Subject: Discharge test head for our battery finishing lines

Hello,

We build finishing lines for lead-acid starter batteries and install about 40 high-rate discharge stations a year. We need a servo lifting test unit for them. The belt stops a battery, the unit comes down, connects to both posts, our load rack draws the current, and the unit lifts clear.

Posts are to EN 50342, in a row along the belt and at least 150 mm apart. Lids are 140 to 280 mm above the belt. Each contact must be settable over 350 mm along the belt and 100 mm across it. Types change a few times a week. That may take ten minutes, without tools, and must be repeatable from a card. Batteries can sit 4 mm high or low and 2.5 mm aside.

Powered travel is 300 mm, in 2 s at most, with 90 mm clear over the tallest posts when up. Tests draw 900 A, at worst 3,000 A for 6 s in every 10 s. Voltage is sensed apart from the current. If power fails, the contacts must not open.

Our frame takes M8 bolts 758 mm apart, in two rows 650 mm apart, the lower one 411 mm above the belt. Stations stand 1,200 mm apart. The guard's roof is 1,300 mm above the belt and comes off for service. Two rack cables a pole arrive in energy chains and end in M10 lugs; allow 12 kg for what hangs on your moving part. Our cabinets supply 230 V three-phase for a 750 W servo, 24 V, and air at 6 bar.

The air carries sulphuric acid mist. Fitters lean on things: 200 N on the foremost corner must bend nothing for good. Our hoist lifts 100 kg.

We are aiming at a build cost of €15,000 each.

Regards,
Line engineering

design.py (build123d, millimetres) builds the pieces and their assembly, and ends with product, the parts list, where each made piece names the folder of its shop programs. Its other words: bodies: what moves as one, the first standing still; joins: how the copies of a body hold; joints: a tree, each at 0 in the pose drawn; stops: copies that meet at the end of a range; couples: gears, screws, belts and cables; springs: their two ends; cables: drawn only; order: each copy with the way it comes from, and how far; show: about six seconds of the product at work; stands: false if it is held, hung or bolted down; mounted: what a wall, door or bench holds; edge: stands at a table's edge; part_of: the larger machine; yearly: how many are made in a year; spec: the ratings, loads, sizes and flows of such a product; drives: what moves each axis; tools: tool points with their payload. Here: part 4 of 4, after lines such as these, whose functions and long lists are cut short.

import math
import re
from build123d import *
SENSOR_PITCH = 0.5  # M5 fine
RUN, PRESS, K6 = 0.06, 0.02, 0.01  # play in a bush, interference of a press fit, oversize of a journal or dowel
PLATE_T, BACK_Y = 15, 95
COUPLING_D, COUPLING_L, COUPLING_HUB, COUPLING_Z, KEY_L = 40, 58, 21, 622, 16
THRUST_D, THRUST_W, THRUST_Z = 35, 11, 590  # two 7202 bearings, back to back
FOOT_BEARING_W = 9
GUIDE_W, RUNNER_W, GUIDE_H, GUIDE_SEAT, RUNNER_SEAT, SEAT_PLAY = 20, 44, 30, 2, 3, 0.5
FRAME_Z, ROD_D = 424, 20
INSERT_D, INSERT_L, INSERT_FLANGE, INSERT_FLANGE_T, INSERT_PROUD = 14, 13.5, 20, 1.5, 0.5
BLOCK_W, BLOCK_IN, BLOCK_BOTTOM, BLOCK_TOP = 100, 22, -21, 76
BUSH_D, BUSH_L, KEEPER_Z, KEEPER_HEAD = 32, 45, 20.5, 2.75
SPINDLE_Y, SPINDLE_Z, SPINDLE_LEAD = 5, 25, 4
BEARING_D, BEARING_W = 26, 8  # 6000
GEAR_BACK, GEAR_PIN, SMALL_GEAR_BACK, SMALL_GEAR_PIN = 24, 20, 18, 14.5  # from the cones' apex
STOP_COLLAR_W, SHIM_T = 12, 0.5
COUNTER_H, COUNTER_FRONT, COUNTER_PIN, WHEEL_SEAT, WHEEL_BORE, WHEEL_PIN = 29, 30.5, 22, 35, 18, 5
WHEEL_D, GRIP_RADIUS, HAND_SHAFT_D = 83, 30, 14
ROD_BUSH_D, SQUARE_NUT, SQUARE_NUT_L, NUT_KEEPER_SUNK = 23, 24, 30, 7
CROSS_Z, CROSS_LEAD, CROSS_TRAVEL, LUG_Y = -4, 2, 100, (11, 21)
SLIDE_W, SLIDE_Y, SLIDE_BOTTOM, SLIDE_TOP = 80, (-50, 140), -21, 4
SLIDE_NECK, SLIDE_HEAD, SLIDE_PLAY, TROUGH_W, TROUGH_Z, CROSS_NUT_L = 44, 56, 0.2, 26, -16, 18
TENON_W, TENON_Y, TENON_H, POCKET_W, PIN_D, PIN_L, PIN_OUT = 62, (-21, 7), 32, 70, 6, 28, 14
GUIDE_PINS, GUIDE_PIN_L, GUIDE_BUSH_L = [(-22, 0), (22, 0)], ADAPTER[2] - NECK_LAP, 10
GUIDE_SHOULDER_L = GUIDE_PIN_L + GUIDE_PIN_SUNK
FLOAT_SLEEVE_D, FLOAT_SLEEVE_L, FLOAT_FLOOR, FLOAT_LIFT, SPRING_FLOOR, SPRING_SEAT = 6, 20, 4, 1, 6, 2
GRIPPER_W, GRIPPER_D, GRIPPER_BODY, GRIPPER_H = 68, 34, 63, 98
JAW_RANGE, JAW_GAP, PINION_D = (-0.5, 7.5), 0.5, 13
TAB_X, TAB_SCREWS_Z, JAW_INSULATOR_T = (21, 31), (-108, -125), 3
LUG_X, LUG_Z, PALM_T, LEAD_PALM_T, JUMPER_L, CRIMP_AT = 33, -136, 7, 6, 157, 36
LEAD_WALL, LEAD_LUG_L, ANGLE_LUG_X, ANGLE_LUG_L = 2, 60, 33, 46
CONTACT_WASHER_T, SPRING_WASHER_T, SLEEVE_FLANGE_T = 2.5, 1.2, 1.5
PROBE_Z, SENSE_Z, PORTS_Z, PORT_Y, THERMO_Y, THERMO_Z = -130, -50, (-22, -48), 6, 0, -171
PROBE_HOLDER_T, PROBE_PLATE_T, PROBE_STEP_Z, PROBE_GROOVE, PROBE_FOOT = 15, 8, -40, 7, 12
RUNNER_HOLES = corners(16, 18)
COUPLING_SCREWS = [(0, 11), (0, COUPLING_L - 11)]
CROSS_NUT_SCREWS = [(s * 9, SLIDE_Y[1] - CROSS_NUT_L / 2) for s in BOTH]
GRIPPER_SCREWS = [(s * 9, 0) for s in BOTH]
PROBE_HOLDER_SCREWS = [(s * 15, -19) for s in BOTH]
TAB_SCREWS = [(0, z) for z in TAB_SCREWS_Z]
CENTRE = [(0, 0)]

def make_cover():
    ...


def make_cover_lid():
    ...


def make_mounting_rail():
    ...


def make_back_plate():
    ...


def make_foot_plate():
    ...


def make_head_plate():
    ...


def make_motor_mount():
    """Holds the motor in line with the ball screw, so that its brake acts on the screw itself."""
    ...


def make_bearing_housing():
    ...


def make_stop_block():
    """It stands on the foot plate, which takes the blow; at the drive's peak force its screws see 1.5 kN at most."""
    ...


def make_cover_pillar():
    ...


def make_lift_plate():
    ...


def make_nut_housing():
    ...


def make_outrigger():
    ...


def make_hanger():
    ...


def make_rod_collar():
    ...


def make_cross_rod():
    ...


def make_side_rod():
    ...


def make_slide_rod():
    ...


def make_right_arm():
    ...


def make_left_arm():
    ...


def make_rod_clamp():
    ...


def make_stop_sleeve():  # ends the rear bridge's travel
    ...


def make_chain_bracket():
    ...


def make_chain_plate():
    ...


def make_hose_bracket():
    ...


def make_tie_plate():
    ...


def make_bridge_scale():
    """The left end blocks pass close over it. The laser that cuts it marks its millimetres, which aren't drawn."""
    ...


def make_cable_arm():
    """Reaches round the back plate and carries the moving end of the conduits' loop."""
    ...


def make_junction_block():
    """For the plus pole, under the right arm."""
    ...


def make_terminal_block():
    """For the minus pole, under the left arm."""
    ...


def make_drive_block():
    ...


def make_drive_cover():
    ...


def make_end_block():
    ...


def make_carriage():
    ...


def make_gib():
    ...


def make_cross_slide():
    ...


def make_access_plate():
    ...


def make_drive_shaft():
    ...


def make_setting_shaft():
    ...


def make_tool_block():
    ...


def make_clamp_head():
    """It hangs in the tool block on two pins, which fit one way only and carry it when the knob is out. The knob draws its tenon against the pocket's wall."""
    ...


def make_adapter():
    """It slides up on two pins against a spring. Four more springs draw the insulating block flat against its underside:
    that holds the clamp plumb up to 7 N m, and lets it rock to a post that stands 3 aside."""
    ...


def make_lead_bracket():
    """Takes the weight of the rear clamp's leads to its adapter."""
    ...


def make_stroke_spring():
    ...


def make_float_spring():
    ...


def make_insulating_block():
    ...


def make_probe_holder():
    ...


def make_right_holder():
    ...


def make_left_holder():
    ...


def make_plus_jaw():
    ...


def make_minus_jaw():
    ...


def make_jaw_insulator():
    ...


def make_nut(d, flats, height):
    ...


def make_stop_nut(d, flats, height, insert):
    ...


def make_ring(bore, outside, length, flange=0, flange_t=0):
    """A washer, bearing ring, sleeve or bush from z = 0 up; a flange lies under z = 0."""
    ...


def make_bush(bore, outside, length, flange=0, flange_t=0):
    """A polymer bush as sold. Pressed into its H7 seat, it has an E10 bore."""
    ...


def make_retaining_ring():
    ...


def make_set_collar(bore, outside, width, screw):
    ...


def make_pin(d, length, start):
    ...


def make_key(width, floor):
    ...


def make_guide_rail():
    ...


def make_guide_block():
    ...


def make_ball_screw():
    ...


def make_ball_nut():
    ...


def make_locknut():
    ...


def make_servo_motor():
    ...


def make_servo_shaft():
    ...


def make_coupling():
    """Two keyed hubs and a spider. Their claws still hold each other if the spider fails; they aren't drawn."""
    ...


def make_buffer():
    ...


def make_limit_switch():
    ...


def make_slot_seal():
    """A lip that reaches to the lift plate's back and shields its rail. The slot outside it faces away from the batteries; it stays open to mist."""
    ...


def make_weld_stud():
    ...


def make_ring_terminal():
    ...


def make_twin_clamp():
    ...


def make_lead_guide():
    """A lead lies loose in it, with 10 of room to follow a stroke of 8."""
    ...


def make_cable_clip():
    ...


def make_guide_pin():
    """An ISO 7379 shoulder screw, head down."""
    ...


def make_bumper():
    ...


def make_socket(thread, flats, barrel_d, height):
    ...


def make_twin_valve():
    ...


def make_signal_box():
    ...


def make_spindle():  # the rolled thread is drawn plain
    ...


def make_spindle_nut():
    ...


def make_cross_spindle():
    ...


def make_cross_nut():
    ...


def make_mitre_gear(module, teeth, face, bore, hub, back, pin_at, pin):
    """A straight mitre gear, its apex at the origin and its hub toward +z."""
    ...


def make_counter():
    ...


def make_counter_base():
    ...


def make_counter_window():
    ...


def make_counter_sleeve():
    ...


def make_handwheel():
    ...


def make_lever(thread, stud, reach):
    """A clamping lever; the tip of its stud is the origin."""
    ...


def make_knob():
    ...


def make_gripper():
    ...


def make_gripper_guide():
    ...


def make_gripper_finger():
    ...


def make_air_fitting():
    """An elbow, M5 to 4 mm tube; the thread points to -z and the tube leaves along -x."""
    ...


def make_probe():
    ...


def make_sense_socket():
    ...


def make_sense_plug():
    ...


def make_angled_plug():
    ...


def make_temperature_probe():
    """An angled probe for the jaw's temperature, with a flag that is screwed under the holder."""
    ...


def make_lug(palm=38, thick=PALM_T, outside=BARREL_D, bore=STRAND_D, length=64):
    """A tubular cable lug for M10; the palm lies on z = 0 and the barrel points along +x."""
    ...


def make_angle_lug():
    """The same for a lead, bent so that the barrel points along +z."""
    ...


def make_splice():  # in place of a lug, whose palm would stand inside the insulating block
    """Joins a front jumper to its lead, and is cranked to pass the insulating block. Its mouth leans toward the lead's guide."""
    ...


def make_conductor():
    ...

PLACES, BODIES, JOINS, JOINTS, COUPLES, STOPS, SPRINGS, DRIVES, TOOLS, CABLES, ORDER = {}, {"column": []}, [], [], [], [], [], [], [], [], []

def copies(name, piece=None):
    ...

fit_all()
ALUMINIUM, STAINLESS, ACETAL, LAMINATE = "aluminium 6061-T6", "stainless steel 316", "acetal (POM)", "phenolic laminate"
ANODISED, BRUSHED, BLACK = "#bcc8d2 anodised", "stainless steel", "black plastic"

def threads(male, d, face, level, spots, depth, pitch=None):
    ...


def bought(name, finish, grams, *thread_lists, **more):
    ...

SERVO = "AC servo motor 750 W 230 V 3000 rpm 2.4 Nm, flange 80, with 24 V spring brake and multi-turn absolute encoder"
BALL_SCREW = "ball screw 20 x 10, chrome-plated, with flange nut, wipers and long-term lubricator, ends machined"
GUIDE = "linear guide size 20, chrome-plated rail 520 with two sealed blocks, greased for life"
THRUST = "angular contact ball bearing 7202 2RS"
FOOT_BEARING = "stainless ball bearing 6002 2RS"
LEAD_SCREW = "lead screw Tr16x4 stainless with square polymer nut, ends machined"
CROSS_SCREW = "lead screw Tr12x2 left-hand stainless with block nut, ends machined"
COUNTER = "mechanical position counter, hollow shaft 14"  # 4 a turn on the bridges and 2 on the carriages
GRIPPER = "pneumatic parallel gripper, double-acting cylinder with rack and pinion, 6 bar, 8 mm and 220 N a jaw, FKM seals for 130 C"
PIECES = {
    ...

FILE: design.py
    "Washer M5": {"bought": "ISO7089 M5", "finish": BRUSHED},
    "Large washer M4": bought("large washer ISO 7093 for M4, A4", BRUSHED, 0.8),
    "Large washer M5": bought("large washer ISO 7093 for M5, A4", BRUSHED, 1.5),
    "Shim": bought("shim ring DIN 988 10 x 16 x 0.5", BRUSHED, 0.5),
    "Stop nut M4": {"bought": "ISO10511 M4", "finish": BRUSHED},
    "Stop nut M5": {"bought": "ISO7040 M5", "finish": BRUSHED},
    "Stop nut M6": {"bought": "ISO7040 M6", "finish": BRUSHED},
    "Nut M10": {"bought": "ISO4032 M10", "finish": BRUSHED},
    "Thin nut M5": {"bought": "ISO4035 M5x0.5", "finish": BRUSHED},
    "Thin nut M12": {"bought": "ISO4035 M12x1", "finish": BRUSHED},
    "Spring washer": bought("conical washer DIN 6796 for M5", BRUSHED, 0.7),
    "Contact washer": bought("conical washer DIN 6796 for M10", BRUSHED, 6),
    "Retaining ring": bought("retaining ring DIN 472 26 x 1.2", "blackened steel", 1.6, flexible=True),
    "Shelf dowel": {"bought": "ISO2338 8x24"},
    "Tool pin": {"bought": "ISO2338 6x28", "finish": BRUSHED},
    "Guide pin": bought("shoulder screw ISO 7379 8 x 45, M6, stainless", BRUSHED, 25, threads(True, 6, "+Z", GUIDE_SHOULDER_L + 11, CENTRE, 11)),
    "Guide bush": bought("polymer sleeve bush 8 x 10 x 10", BLACK, 0.4),
    "Terminal insert": bought("flanged self-tapping insert M10, 14 x 15, stainless", BRUSHED, 11, threads(True, INSERT_D, "+Z", INSERT_L, CENTRE, INSERT_L, -1.5),
                              threads(False, 10, "+Z", INSERT_L, CENTRE, INSERT_L + INSERT_FLANGE_T)),
    "Dowel": {"bought": "ISO2338 8x16"},
    "Bearing outer": {"bought": "BEARING 6000"},
    "Bearing inner": {"bought": "BEARING 6000"},
    "Foot bearing outer": bought(FOOT_BEARING, BRUSHED, 20),
    "Foot bearing inner": bought(FOOT_BEARING, BRUSHED, 10),
    "Thrust bearing outer": bought(THRUST, "steel", 30),
    "Thrust bearing inner": bought(THRUST, "steel", 15),
    "Locknut": bought("self-locking shaft nut M15x1", "steel", 17, threads(False, 15, "+Z", 8, CENTRE, 8, 1)),
    "Guide rail": bought(GUIDE, "steel", 1150),
    "Guide block": bought(GUIDE, "steel", 300, threads(False, 5, "-Y", -GUIDE_H, RUNNER_HOLES, 8)),
    "Ball screw": bought(BALL_SCREW, "steel", 1400, threads(True, 15, "+Z", COUPLING_Z, CENTRE, 11, 1)),
    "Ball nut": bought(BALL_SCREW, "steel", 350),
    "Servo motor": bought(SERVO, "black paint", 2800),
    "Servo shaft": bought(SERVO, "steel", 355),
    "Motor key": bought("parallel key DIN 6885 A 6x6x16", "steel", 4),
    "Screw key": bought("parallel key DIN 6885 A 4x4x16", "steel", 2),
    "Coupling": bought("backlash-free jaw coupling size 19, 17 Nm, keyed bores 12 and 19", "aluminium", 150,
                       *(threads(False, 5, "+X", COUPLING_D / 2, [spot], depth) for spot, depth in zip(COUPLING_SCREWS, (12.2, 7.7)))),
    "Buffer": bought("polyurethane rubber buffer 30 x 30, 90 Shore A, with M8 stud", "black rubber", 42, threads(True, 8, "+Z", 0, CENTRE, 20)),
    "Bumper": bought("rubber buffer 15 x 6 with M5 stud", "black rubber", 4, threads(True, 5, "+Z", 0, CENTRE, 10)),
    "Crash switch": bought("inductive proximity sensor M5x0.5 24 V, 1.5 mm, PNP normally open", BRUSHED, 3, threads(True, 5, "+Z", 0, CENTRE, 18, SENSOR_PITCH)),
    "Limit switch": bought("inductive proximity sensor M12x1 24 V, 4 mm on all metals, PNP normally closed", "nickel", 25, threads(True, 12, "+Z", 0, CENTRE, 50)),
    "Power socket": bought("M23 power panel connector, 6 pins and earth, 630 V 20 A", "nickel", 60, threads(True, 20, "+Z", 0, CENTRE, PLATE_T)),
    "Encoder socket": bought("M23 signal panel connector, 12 pins", "nickel", 55, threads(True, 20, "+Z", 0, CENTRE, PLATE_T)),
    "Slot seal": bought("self-adhesive EPDM lip strip 12 x 25", "black rubber", 55, material="rubber EPDM"),
    "Weld stud": bought("weld stud ISO 13918 PT M5x10, A4", BRUSHED, 2, threads(True, 5, "+Z", 10, CENTRE, 9), material=STAINLESS),
    "Ring terminal": bought("ring terminal DIN 46234 for M5, earth", "tin", 1.5, material="copper"),
    "Twin clamp": bought("split twin clamp for two conduits of 16, polyamide", "#a9adb4 plastic", 12),
    "Lead guide": bought("hinged screw-on cable clamp for 38, glass-filled polyamide for 150 C", "#a9adb4 plastic", 11),
    "Cable clip": bought("nylon P-clip for a conduit of 16", "#a9adb4 plastic", 1),
    "Twin valve": bought("manifold with two 5/3 solenoid valves 24 V 1 W, closed centre, one M12 socket, 4 mm push-in", "aluminium", 330),
    "Signal box": bought("passive M12 distributor box, 10 five-pole ports with plugs, wired through, 24 V", BLACK, 190),
    "Spindle": bought(LEAD_SCREW, BRUSHED, 760),
    "Spindle nut": bought(LEAD_SCREW, BLACK, 15),
    "Cross spindle": bought(CROSS_SCREW, BRUSHED, 63, threads(False, 5, "+Z", SLIDE_Y[1], CENTRE, 11)),
    "Cross nut": bought(CROSS_SCREW, BLACK, 11, threads(False, 4, "-Z", TROUGH_Z, CROSS_NUT_SCREWS, 14)),
    "Spindle collar": bought("set collar DIN 705 A 12", "blackened steel", 23, threads(False, 6, "+Y", 11, CENTRE, 5)),
    "Mitre gear": bought("mitre bevel gear module 1.5, 20 teeth, bore 10", "steel", 34),
    "Small mitre gear": bought("mitre bevel gear module 1, 20 teeth, bore 8, C45 with hardened teeth", "steel", 13),
    "Spacer": bought("spacer sleeve 10 x 14 x 11", BRUSHED, 6),
    "Gear pin": bought("spring pin ISO 8752 3x20", "steel", 1),
    "Small gear pin": bought("spring pin ISO 8752 3x16", "steel", 0.6),
    "Wheel pin": bought("spring pin ISO 8752 4x28", "blackened steel", 2),
    "Side bush": bought("polymer linear plain bush 20 x 32 x 45", BLACK, 30),
    "Rod bush": bought("polymer flanged bush 20 x 23 x 30", BLACK, 5),
    "Upper shaft bush": bought("polymer sleeve bush 14 x 16 x 8", BLACK, 0.6),
    "Gear bush": bought("polymer flanged bush 8 x 10 x 5.5", BLACK, 0.4),
    "Counter": bought(COUNTER, "#d9622b plastic", 35),
    "Counter base": bought(COUNTER, "dark grey plastic", 6),
    "Counter window": bought(COUNTER, "white plastic", 0.3),
    "Counter sleeve": bought(COUNTER, BRUSHED, 20, threads(False, 3, "+Y", 11.5, [(0, WHEEL_SEAT - 3)], 4.5)),
    "Handwheel": bought("disc handwheel 83 with revolving grip, bore 14", BLACK, 120),
    "Carriage lever": bought("adjustable clamping lever 30, stud M5x36 with brass tip", "#d42020 plastic", 16, threads(True, 5, "+Z", 36, CENTRE, 36)),
    "Bridge lever": bought("adjustable clamping lever 45, stud M6x25 with brass tip", "#d42020 plastic", 20, threads(True, 6, "+Z", 25, CENTRE, 25)),
    "Knob": bought("knob screw 21, stud M8x35", "#707070 plastic", 22, threads(True, 8, "+Z", 0, CENTRE, 35)),
    "Float sleeve": bought("spacer sleeve 4.3 x 6 x 20", BRUSHED, 2),
    "Gripper": bought(GRIPPER, ANODISED, 380, threads(False, 5, "+Z", 0, GRIPPER_SCREWS, 12), threads(False, 5, "-Y", -GRIPPER_D / 2, PROBE_HOLDER_SCREWS, 10),
                      threads(False, 5, "+X", GRIPPER_W / 2, [(PORT_Y, z) for z in PORTS_Z], 6)),
    "Gripper guide": bought(GRIPPER, BLACK, 140),
    "Gripper pinion": bought(GRIPPER, "steel", 12),
    "Gripper finger": bought(GRIPPER, "steel", 120, threads(False, 5, "+X", TAB_X[1], TAB_SCREWS, TAB_X[1] - TAB_X[0])),
    "Gripper switch": bought("magnetic C-slot sensor with clamp, two switching points, 24 V", BLACK, 3),
    "Air fitting": bought("push-in swivel elbow M5, 4 mm tube, FKM seals", "#4f86dc plastic", 7, threads(True, 5, "+Z", 0, CENTRE, 4)),
    "Insulating sleeve": bought("insulating flanged sleeve M5, glass-epoxy", "beige plastic", 0.3),
    "Probe": bought("twin spring contact probe in insulating sleeve, M6, stroke 10, with a 100 ohm fusible resistor behind each pin", BLACK, 6, threads(True, 6, "+Z", PROBE_FOOT, CENTRE, PROBE_FOOT)),
    "Sense socket": bought("two-pole sense socket 30 V, M8", BLACK, 4, threads(True, 8, "+Z", 0, CENTRE, 7)),
    "Sense plug": bought("two-pole sense plug 30 V", BLACK, 10),
    "Angled plug": bought("two-pole angled sense plug 30 V", BLACK, 3),
    "Temperature probe": bought("insulated angled Pt1000 temperature probe with mounting flag", BRUSHED, 15),
    "Lug": bought("tubular cable lug 300 mm2 M10, tinned copper", "tin", 170, material="copper"),
    "Lead lug": bought("tubular cable lug 300 mm2 M10, short barrel, tinned copper", "tin", 155, material="copper"),
    "Angle lug": bought("tubular cable lug 300 mm2 M10, angled 90 degrees, tinned copper", "tin", 160, material="copper"),
    "Splice": bought("cranked crimp connector 300 mm2, tinned copper, in a grey shrink sleeve", "tin", 170, material="copper"),  # comes on the made-up lead
    "Conductor": bought("flexible stranded copper conductor 300 mm2", "copper", 235, material="copper"),
}

if __name__ == "__main__":
    assembly = Compound(children=[
        *copies("Back plate", make_back_plate()),  # Back plate
        *copies("Guide rail", make_guide_rail()),  # Guide rail
        *copies("Guide block", make_guide_block()),  # Guide block
        *copies("Foot plate", make_foot_plate()),  # Foot plate
        *copies("Slot seal", make_slot_seal()),  # Slot seal
        *copies("Lift plate", make_lift_plate()),  # Lift plate
        *copies("Outrigger", make_outrigger()),  # Outrigger
        *copies("Foot bearing outer", make_ring(20.4 + RUN, 32, FOOT_BEARING_W)),  # Foot bearing outer
        *copies("Foot bearing inner", make_ring(15, 20.4, FOOT_BEARING_W)),  # Foot bearing inner
        *copies("Ball screw", make_ball_screw()),  # Ball screw
        *copies("Ball nut", make_ball_nut()),  # Ball nut
        *copies("Nut housing", make_nut_housing()),  # Nut housing
        *copies("Stop block", make_stop_block()),  # Stop block
        *copies("Buffer", make_buffer()),  # Buffer
        *copies("Bearing housing", make_bearing_housing()),  # Bearing housing
        *copies("Thrust bearing outer", make_ring(22 + RUN, THRUST_D, THRUST_W)),  # Thrust bearing outer
        *copies("Thrust bearing inner", make_ring(15, 22, THRUST_W)),  # Thrust bearing inner
        *copies("Locknut", make_locknut()),  # Locknut
        *copies("Head plate", make_head_plate()),  # Head plate
        *copies("Servo motor", make_servo_motor()),  # Servo motor
        *copies("Servo shaft", make_servo_shaft()),  # Servo shaft
        *copies("Washer M6", make_ring(6.4, 12, 1.6)),  # Washer M6
        *copies("Stop nut M6", make_stop_nut(6, 10, 5.2, 1.8)),  # Stop nut M6
        *copies("Motor key", make_key(6, 6)),  # Motor key
        *copies("Coupling", make_coupling()),  # Coupling
        *copies("Screw key", make_key(4, 3.5)),  # Screw key
        *copies("Motor mount", make_motor_mount()),  # Motor mount
        *copies("Shelf dowel", make_pin(8 + K6, 24, 0)),  # Shelf dowel
        *copies("Power socket", make_socket(20, 26, 23, 22)),  # Power socket
        *copies("Encoder socket", make_socket(20, 26, 23, 20)),  # Encoder socket
        *copies("Limit switch", make_limit_switch()),  # Limit switch
        *copies("Thin nut M12", make_nut(12, 18, 6)),  # Thin nut M12
        *copies("Twin valve", make_twin_valve()),  # Twin valve
        *copies("Signal box", make_signal_box()),  # Signal box
        *copies("Dowel", make_pin(8 + K6, 16, 0)),  # Dowel
        *copies("Mounting rail", make_mounting_rail()),  # Mounting rail
        *copies("Cover pillar", make_cover_pillar()),  # Cover pillar
        *copies("Ring terminal", make_ring_terminal()),  # Ring terminal
        *copies("Hanger", make_hanger()),  # Hanger
        *copies("Right arm", make_right_arm()),  # Right arm
        *copies("Cross rod", make_cross_rod()),  # Cross rod
        *copies("Washer M10", make_ring(10.5, 20, 2)),  # Washer M10
        *copies("Rod collar", make_rod_collar()),  # Rod collar
        *copies("Left arm", make_left_arm()),  # Left arm
        *copies("Rod clamp", make_rod_clamp()),  # Rod clamp
        *copies("Tie plate", make_tie_plate()),  # Tie plate
        *copies("Bridge scale", make_bridge_scale()),  # Bridge scale
        *copies("Chain bracket", make_chain_bracket()),  # Chain bracket
        *copies("Chain plate", make_chain_plate()),  # Chain plate
        *copies("Hose bracket", make_hose_bracket()),  # Hose bracket
        *copies("Stop nut M5", make_stop_nut(5, 8, 4.7, 1.5)),  # Stop nut M5
        *copies("Cable arm", make_cable_arm()),  # Cable arm
        *copies("Twin clamp", make_twin_clamp()),  # Twin clamp
        *copies("Stop nut M4", make_stop_nut(4, 7, 3.2, 1.8)),  # Stop nut M4
        *copies("Junction block", make_junction_block()),  # Junction block
        *copies("Washer M5", make_ring(5.3, 10, 1)),  # Washer M5
        *copies("Terminal block", make_terminal_block()),  # Terminal block
        *copies("Terminal insert", make_ring(10, INSERT_D, INSERT_L, INSERT_FLANGE, INSERT_FLANGE_T)),  # Terminal insert
        *copies("Lug", make_lug()),  # Lug
        *copies("Conductor", make_conductor()),  # Conductor
        *copies("Contact washer", make_ring(10.5, 23, CONTACT_WASHER_T)),  # Contact washer
        *copies("Lead lug", make_lug(thick=LEAD_PALM_T, length=LEAD_LUG_L)),  # Lead lug
        *copies("Nut M10", make_nut(10, 16, 8.4)),  # Nut M10
        *copies("Drive block", make_drive_block()),  # Drive block
        *copies("Retaining ring", make_retaining_ring()),  # Retaining ring
        *copies("Bearing outer", make_ring(15.7, BEARING_D, BEARING_W)),  # Bearing outer
        *copies("Bearing inner", make_ring(10, 15.1, BEARING_W)),  # Bearing inner
        *copies("Spindle collar", make_set_collar(12, 22, STOP_COLLAR_W, 6)),  # Spindle collar
        *copies("Spindle", make_spindle()),  # Spindle
        *copies("Spindle nut", make_spindle_nut()),  # Spindle nut
        *copies("Mitre gear", make_mitre_gear(1.5, 20, 7, 10, 20, GEAR_BACK, GEAR_PIN, 3)),  # Mitre gear
        *copies("Gear pin", make_pin(3 + PRESS, 20, -10)),  # Gear pin
        *copies("Spacer", make_ring(10.1, 14, BLOCK_TOP - 2 * BEARING_W - SPINDLE_Z - GEAR_BACK)),  # Spacer
        *copies("Drive shaft", make_drive_shaft()),  # Drive shaft
        *copies("Shim", make_ring(10, 16, SHIM_T)),  # Shim
        *copies("Slide rod", make_slide_rod()),  # Slide rod
        *copies("Drive cover", make_drive_cover()),  # Drive cover
        *copies("Counter base", make_counter_base()),  # Counter base
        *copies("Counter", make_counter()),  # Counter
        *copies("Counter window", make_counter_window()),  # Counter window
        *copies("Counter sleeve", make_counter_sleeve()),  # Counter sleeve
        *copies("Handwheel", make_handwheel()),  # Handwheel
        *copies("Wheel pin", make_pin(4 + PRESS, 28, -14)),  # Wheel pin
        *copies("Carriage", make_carriage()),  # Carriage
        *copies("Rod bush", make_bush(ROD_D, ROD_BUSH_D, 28.5, 27, 1.5)),  # Rod bush
        *copies("Gear bush", make_bush(8, 10, 4.5, 15, 1)),  # Gear bush
        *copies("Upper shaft bush", make_bush(HAND_SHAFT_D, 16, 8)),  # Upper shaft bush
        *copies("Setting shaft", make_setting_shaft()),  # Setting shaft
        *copies("Small mitre gear", make_mitre_gear(1, 20, 5, 8, 16, SMALL_GEAR_BACK, SMALL_GEAR_PIN, 3)),  # Small mitre gear
        *copies("Small gear pin", make_pin(3 + PRESS, 16, -8)),  # Small gear pin
        *copies("Cross spindle", make_cross_spindle()),  # Cross spindle
        *copies("Cross nut", make_cross_nut()),  # Cross nut
        *copies("Large washer M5", make_ring(5.3, 15, 1.2)),  # Large washer M5
        *copies("Bumper", make_bumper()),  # Bumper
        *copies("Gib", make_gib()),  # Gib
        *copies("Cross slide", make_cross_slide()),  # Cross slide
        *copies("Access plate", make_access_plate()),  # Access plate
        *copies("Carriage lever", make_lever(5, 36, 30)),  # Carriage lever

        *copies("End block", make_end_block()),  # End block
        *copies("Side bush", make_bush(ROD_D, BUSH_D, BUSH_L)),  # Side bush
        *copies("Bridge lever", make_lever(6, 25, 45)),  # Bridge lever
        *copies("Stop sleeve", make_stop_sleeve()),  # Stop sleeve
        *copies("Side rod", make_side_rod()),  # Side rod
        *copies("Tool block", make_tool_block()),  # Tool block
        *copies("Clamp head", make_clamp_head()),  # Clamp head
        *copies("Tool pin", make_pin(PIN_D + K6, PIN_L, 0)),  # Tool pin
        *copies("Guide pin", make_guide_pin()),  # Guide pin
        *copies("Guide bush", make_bush(8, 10, GUIDE_BUSH_L)),  # Guide bush
        *copies("Stroke spring", make_stroke_spring()),  # Stroke spring
        *copies("Knob", make_knob()),  # Knob
        *copies("Gripper", make_gripper()),  # Gripper
        *copies("Gripper guide", make_gripper_guide()),  # Gripper guide
        *copies("Gripper pinion", make_pin(PINION_D, 11, -75.95)),  # Gripper pinion
        *copies("Gripper finger", make_gripper_finger()),  # Gripper finger
        *copies("Gripper switch", make_pin(4, 25, 0)),  # Gripper switch
        *copies("Insulating block", make_insulating_block()),  # Insulating block
        *copies("Float sleeve", make_ring(4.3, FLOAT_SLEEVE_D, FLOAT_SLEEVE_L)),  # Float sleeve
        *copies("Float spring", make_float_spring()),  # Float spring
        *copies("Crash switch", make_pin(5, 18, -18)),  # Crash switch
        *copies("Thin nut M5", make_nut(5, 8, 2.5)),  # Thin nut M5
        *copies("Lead bracket", make_lead_bracket()),  # Lead bracket
        *copies("Lead guide", make_lead_guide()),  # Lead guide
        *copies("Adapter", make_adapter()),  # Adapter
        *copies("Large washer M4", make_ring(4.3, 12, 1)),  # Large washer M4
        *copies("Cable clip", make_cable_clip()),  # Cable clip
        *copies("Air fitting", make_air_fitting()),  # Air fitting
        *copies("Probe holder", make_probe_holder()),  # Probe holder
        *copies("Probe", make_probe()),  # Probe
        *copies("Sense socket", make_sense_socket()),  # Sense socket
        *copies("Jaw insulator", make_jaw_insulator()),  # Jaw insulator
        *copies("Left holder", make_left_holder()),  # Left holder
        *copies("Insulating sleeve", make_ring(5.2, 6.9, 4.8, 13, SLEEVE_FLANGE_T)),  # Insulating sleeve
        *copies("Spring washer", make_ring(5.3, 11, SPRING_WASHER_T)),  # Spring washer
        *copies("Plus jaw", make_plus_jaw()),  # Plus jaw
        *copies("Splice", make_splice()),  # Splice
        *copies("Right holder", make_right_holder()),  # Right holder
        *copies("Angle lug", make_angle_lug()),  # Angle lug
        *copies("Temperature probe", make_temperature_probe()),  # Temperature probe
        *copies("Sense plug", make_sense_plug()),  # Sense plug
        *copies("Minus jaw", make_minus_jaw()),  # Minus jaw
        *copies("Angled plug", make_angled_plug()),  # Angled plug
        *copies("Cover", make_cover()),  # Cover
        *copies("Cover lid", make_cover_lid()),  # Cover lid
        *copies("Weld stud", make_weld_stud()),  # Weld stud
        *copies("Button screw M4x8"),  # Button screw M4x8
        *copies("Button screw M5x16"),  # Button screw M5x16
        *copies("Cap screw M4x12"),  # Cap screw M4x12
        *copies("Cap screw M4x30"),  # Cap screw M4x30
        *copies("Cap screw M4x35"),  # Cap screw M4x35
        *copies("Cap screw M5x8"),  # Cap screw M5x8
        *copies("Cap screw M5x12"),  # Cap screw M5x12
        *copies("Cap screw M5x16"),  # Cap screw M5x16
        *copies("Cap screw M5x20"),  # Cap screw M5x20
        *copies("Cap screw M5x30"),  # Cap screw M5x30
        *copies("Cap screw M6x20"),  # Cap screw M6x20
        *copies("Cap screw M6x25"),  # Cap screw M6x25
        *copies("Cap screw M6x40"),  # Cap screw M6x40
        *copies("Cap screw M6x60"),  # Cap screw M6x60
        *copies("Cap screw M6x90"),  # Cap screw M6x90
        *copies("Cap screw M8x30"),  # Cap screw M8x30
        *copies("Cap screw M8x40"),  # Cap screw M8x40
        *copies("Cap screw M10x20"),  # Cap screw M10x20
        *copies("Countersunk screw M4x10"),  # Countersunk screw M4x10
        *copies("Countersunk screw M4x16"),  # Countersunk screw M4x16
        *copies("Countersunk screw M5x16"),  # Countersunk screw M5x16
        *copies("Flange screw M5x8"),  # Flange screw M5x8
        *copies("Hex bolt M5x8"),  # Hex bolt M5x8
        *copies("Hex bolt M6x12"),  # Hex bolt M6x12
        *copies("Hex bolt M6x16"),  # Hex bolt M6x16
        *copies("Hex bolt M6x25"),  # Hex bolt M6x25
        *copies("Hex bolt M8x20"),  # Hex bolt M8x20
        *copies("Hex bolt M10x16"),  # Hex bolt M10x16
        *copies("Hex bolt M10x25"),  # Hex bolt M10x25
        *copies("Hex bolt M10x30"),  # Hex bolt M10x30
        *copies("Mounting bolt M8x16"),  # Mounting bolt M8x16
        *copies("Set screw M3x4"),  # Set screw M3x4
        *copies("Set screw M4x5"),  # Set screw M4x5
        *copies("Set screw M5x8"),  # Set screw M5x8
        *copies("Set screw M6x5"),  # Set screw M6x5
    ])

OPEN = {"front clamp": JAW_RANGE[1], "rear clamp": JAW_RANGE[1]}
LEVERS = [f"{name} {lever} lock" for name in ("front", "rear") for lever in ("bridge", "cross")]
SHUT = {"front clamp": 0, "rear clamp": 0}
product = {
    "name": "Servo lifting test unit",
    "yearly": 40,
    "pieces": PIECES,
    "bodies": BODIES,
    "joins": JOINS,
    "joints": JOINTS,
    "stops": STOPS,
    "couples": COUPLES,
    "springs": SPRINGS,
    "drives": DRIVES,
    "tools": TOOLS,
    # Rails, all from the line's cabinets:
    #   230 V 3-phase from the fused servo amplifier, which trips on overload, 4.5 A rated, 14 A peak: power socket, orange 1.5 mm2 cable with earth core, motor
    #   Earth: the line's lead, earth stud, back plate, green lead, cover
    #   24 V 0.5 A from the amplifier's brake output: the orange cable, brake. 5 V 0.2 A from its feedback port: encoder socket, green cable, encoder
    #   24 V 0.3 A from the PLC's outputs: signal box, five-core lead to the valves' socket, four coils
    #   24 V 0.2 A from the PLC: signal box, gripper switches (its inputs), limit and crash switches (the amplifier's stop inputs)
    #   12 V 900 A, and 3000 A for 6 s in every 10, from the battery: two like paths a pole, each jaw, holder, jumper, 300 mm2 silicone lead, terminal and a cable of the load rack.
    #     At full duty a path carries 1160 A rms and a lead runs at 130 C. Insulators bear 155 C, grippers 130, hoses 200; the next test waits while a jaw is over 150.
    #     The rack's cables come in the line's energy chains, which end on the two chain plates
    #   Sense pairs (60 mA at most, through the probes' resistors) and Pt1000 probes: screened pairs from the signal box to the load rack's and the PLC's inputs
    #   Air, 6 bar: twin valve, two PTFE hoses a gripper. A valve at rest blocks both hoses: open jaws stay open, and shut jaws draw no arc
    # The line's guard doors shut the head in. Their switches and the stop buttons drop a two-channel relay that cuts the load, the amplifier's torque, and the coils of brake and valves.
    "cables": CABLES,
    "order": ORDER,  # screws in tapped metal go in with medium threadlocker, but for those that clamp a contact
    "show": [
        {"move": {"front wheel": -360 * 260 / SPINDLE_LEAD, "rear wheel": -360 * 60 / SPINDLE_LEAD, **dict.fromkeys(LEVERS, 90)}, "seconds": 1.3},
        {"move": {"front bridge": 70, "rear bridge": -27, "front cross wheel": 360 * 20 / CROSS_LEAD, "rear cross wheel": 360 * 60 / CROSS_LEAD}, "seconds": 1},
        {"move": {**dict.fromkeys(LEVERS, 0), **OPEN}, "seconds": 0.3},
        {"move": {"lift": -220}, "seconds": 1.2},
        {"move": SHUT, "seconds": 0.3},
        {"move": SHUT, "seconds": 0.8},  # the discharge
        {"move": OPEN, "seconds": 0.3},
        {"move": {"lift": 0}, "seconds": 1.2},
    ],
    "stands": False,
    "mounted": ["Mounting rail-1", "Mounting rail-2"],
    "edge": [0, -1, 0],  # the conveyor runs in front of the column and 330 below its foot
    "part_of": "battery finishing line",
    "spec": {
        "grams": 75000,
        "volts": 230,
        "watts": 750,
        "loads": [{"joint": f"front {wheel}", "newton_metres": 3} for wheel in ("wheel", "cross wheel")],  # 100 N on the grip
        "work": [{"drive": "lift", "by": "motor", "out": "lift", "travel": 300, "newtons": 100, "rated": DRIVES[0]["rated"]},  # against both stroke springs
                 {"drive": "front wheel", "by": "hand", "out": "front carriage", "travel": 350, "newtons": 50},
                 {"drive": "front cross wheel", "by": "hand", "out": "front cross slide", "travel": CROSS_TRAVEL, "newtons": 50}],
    },
}
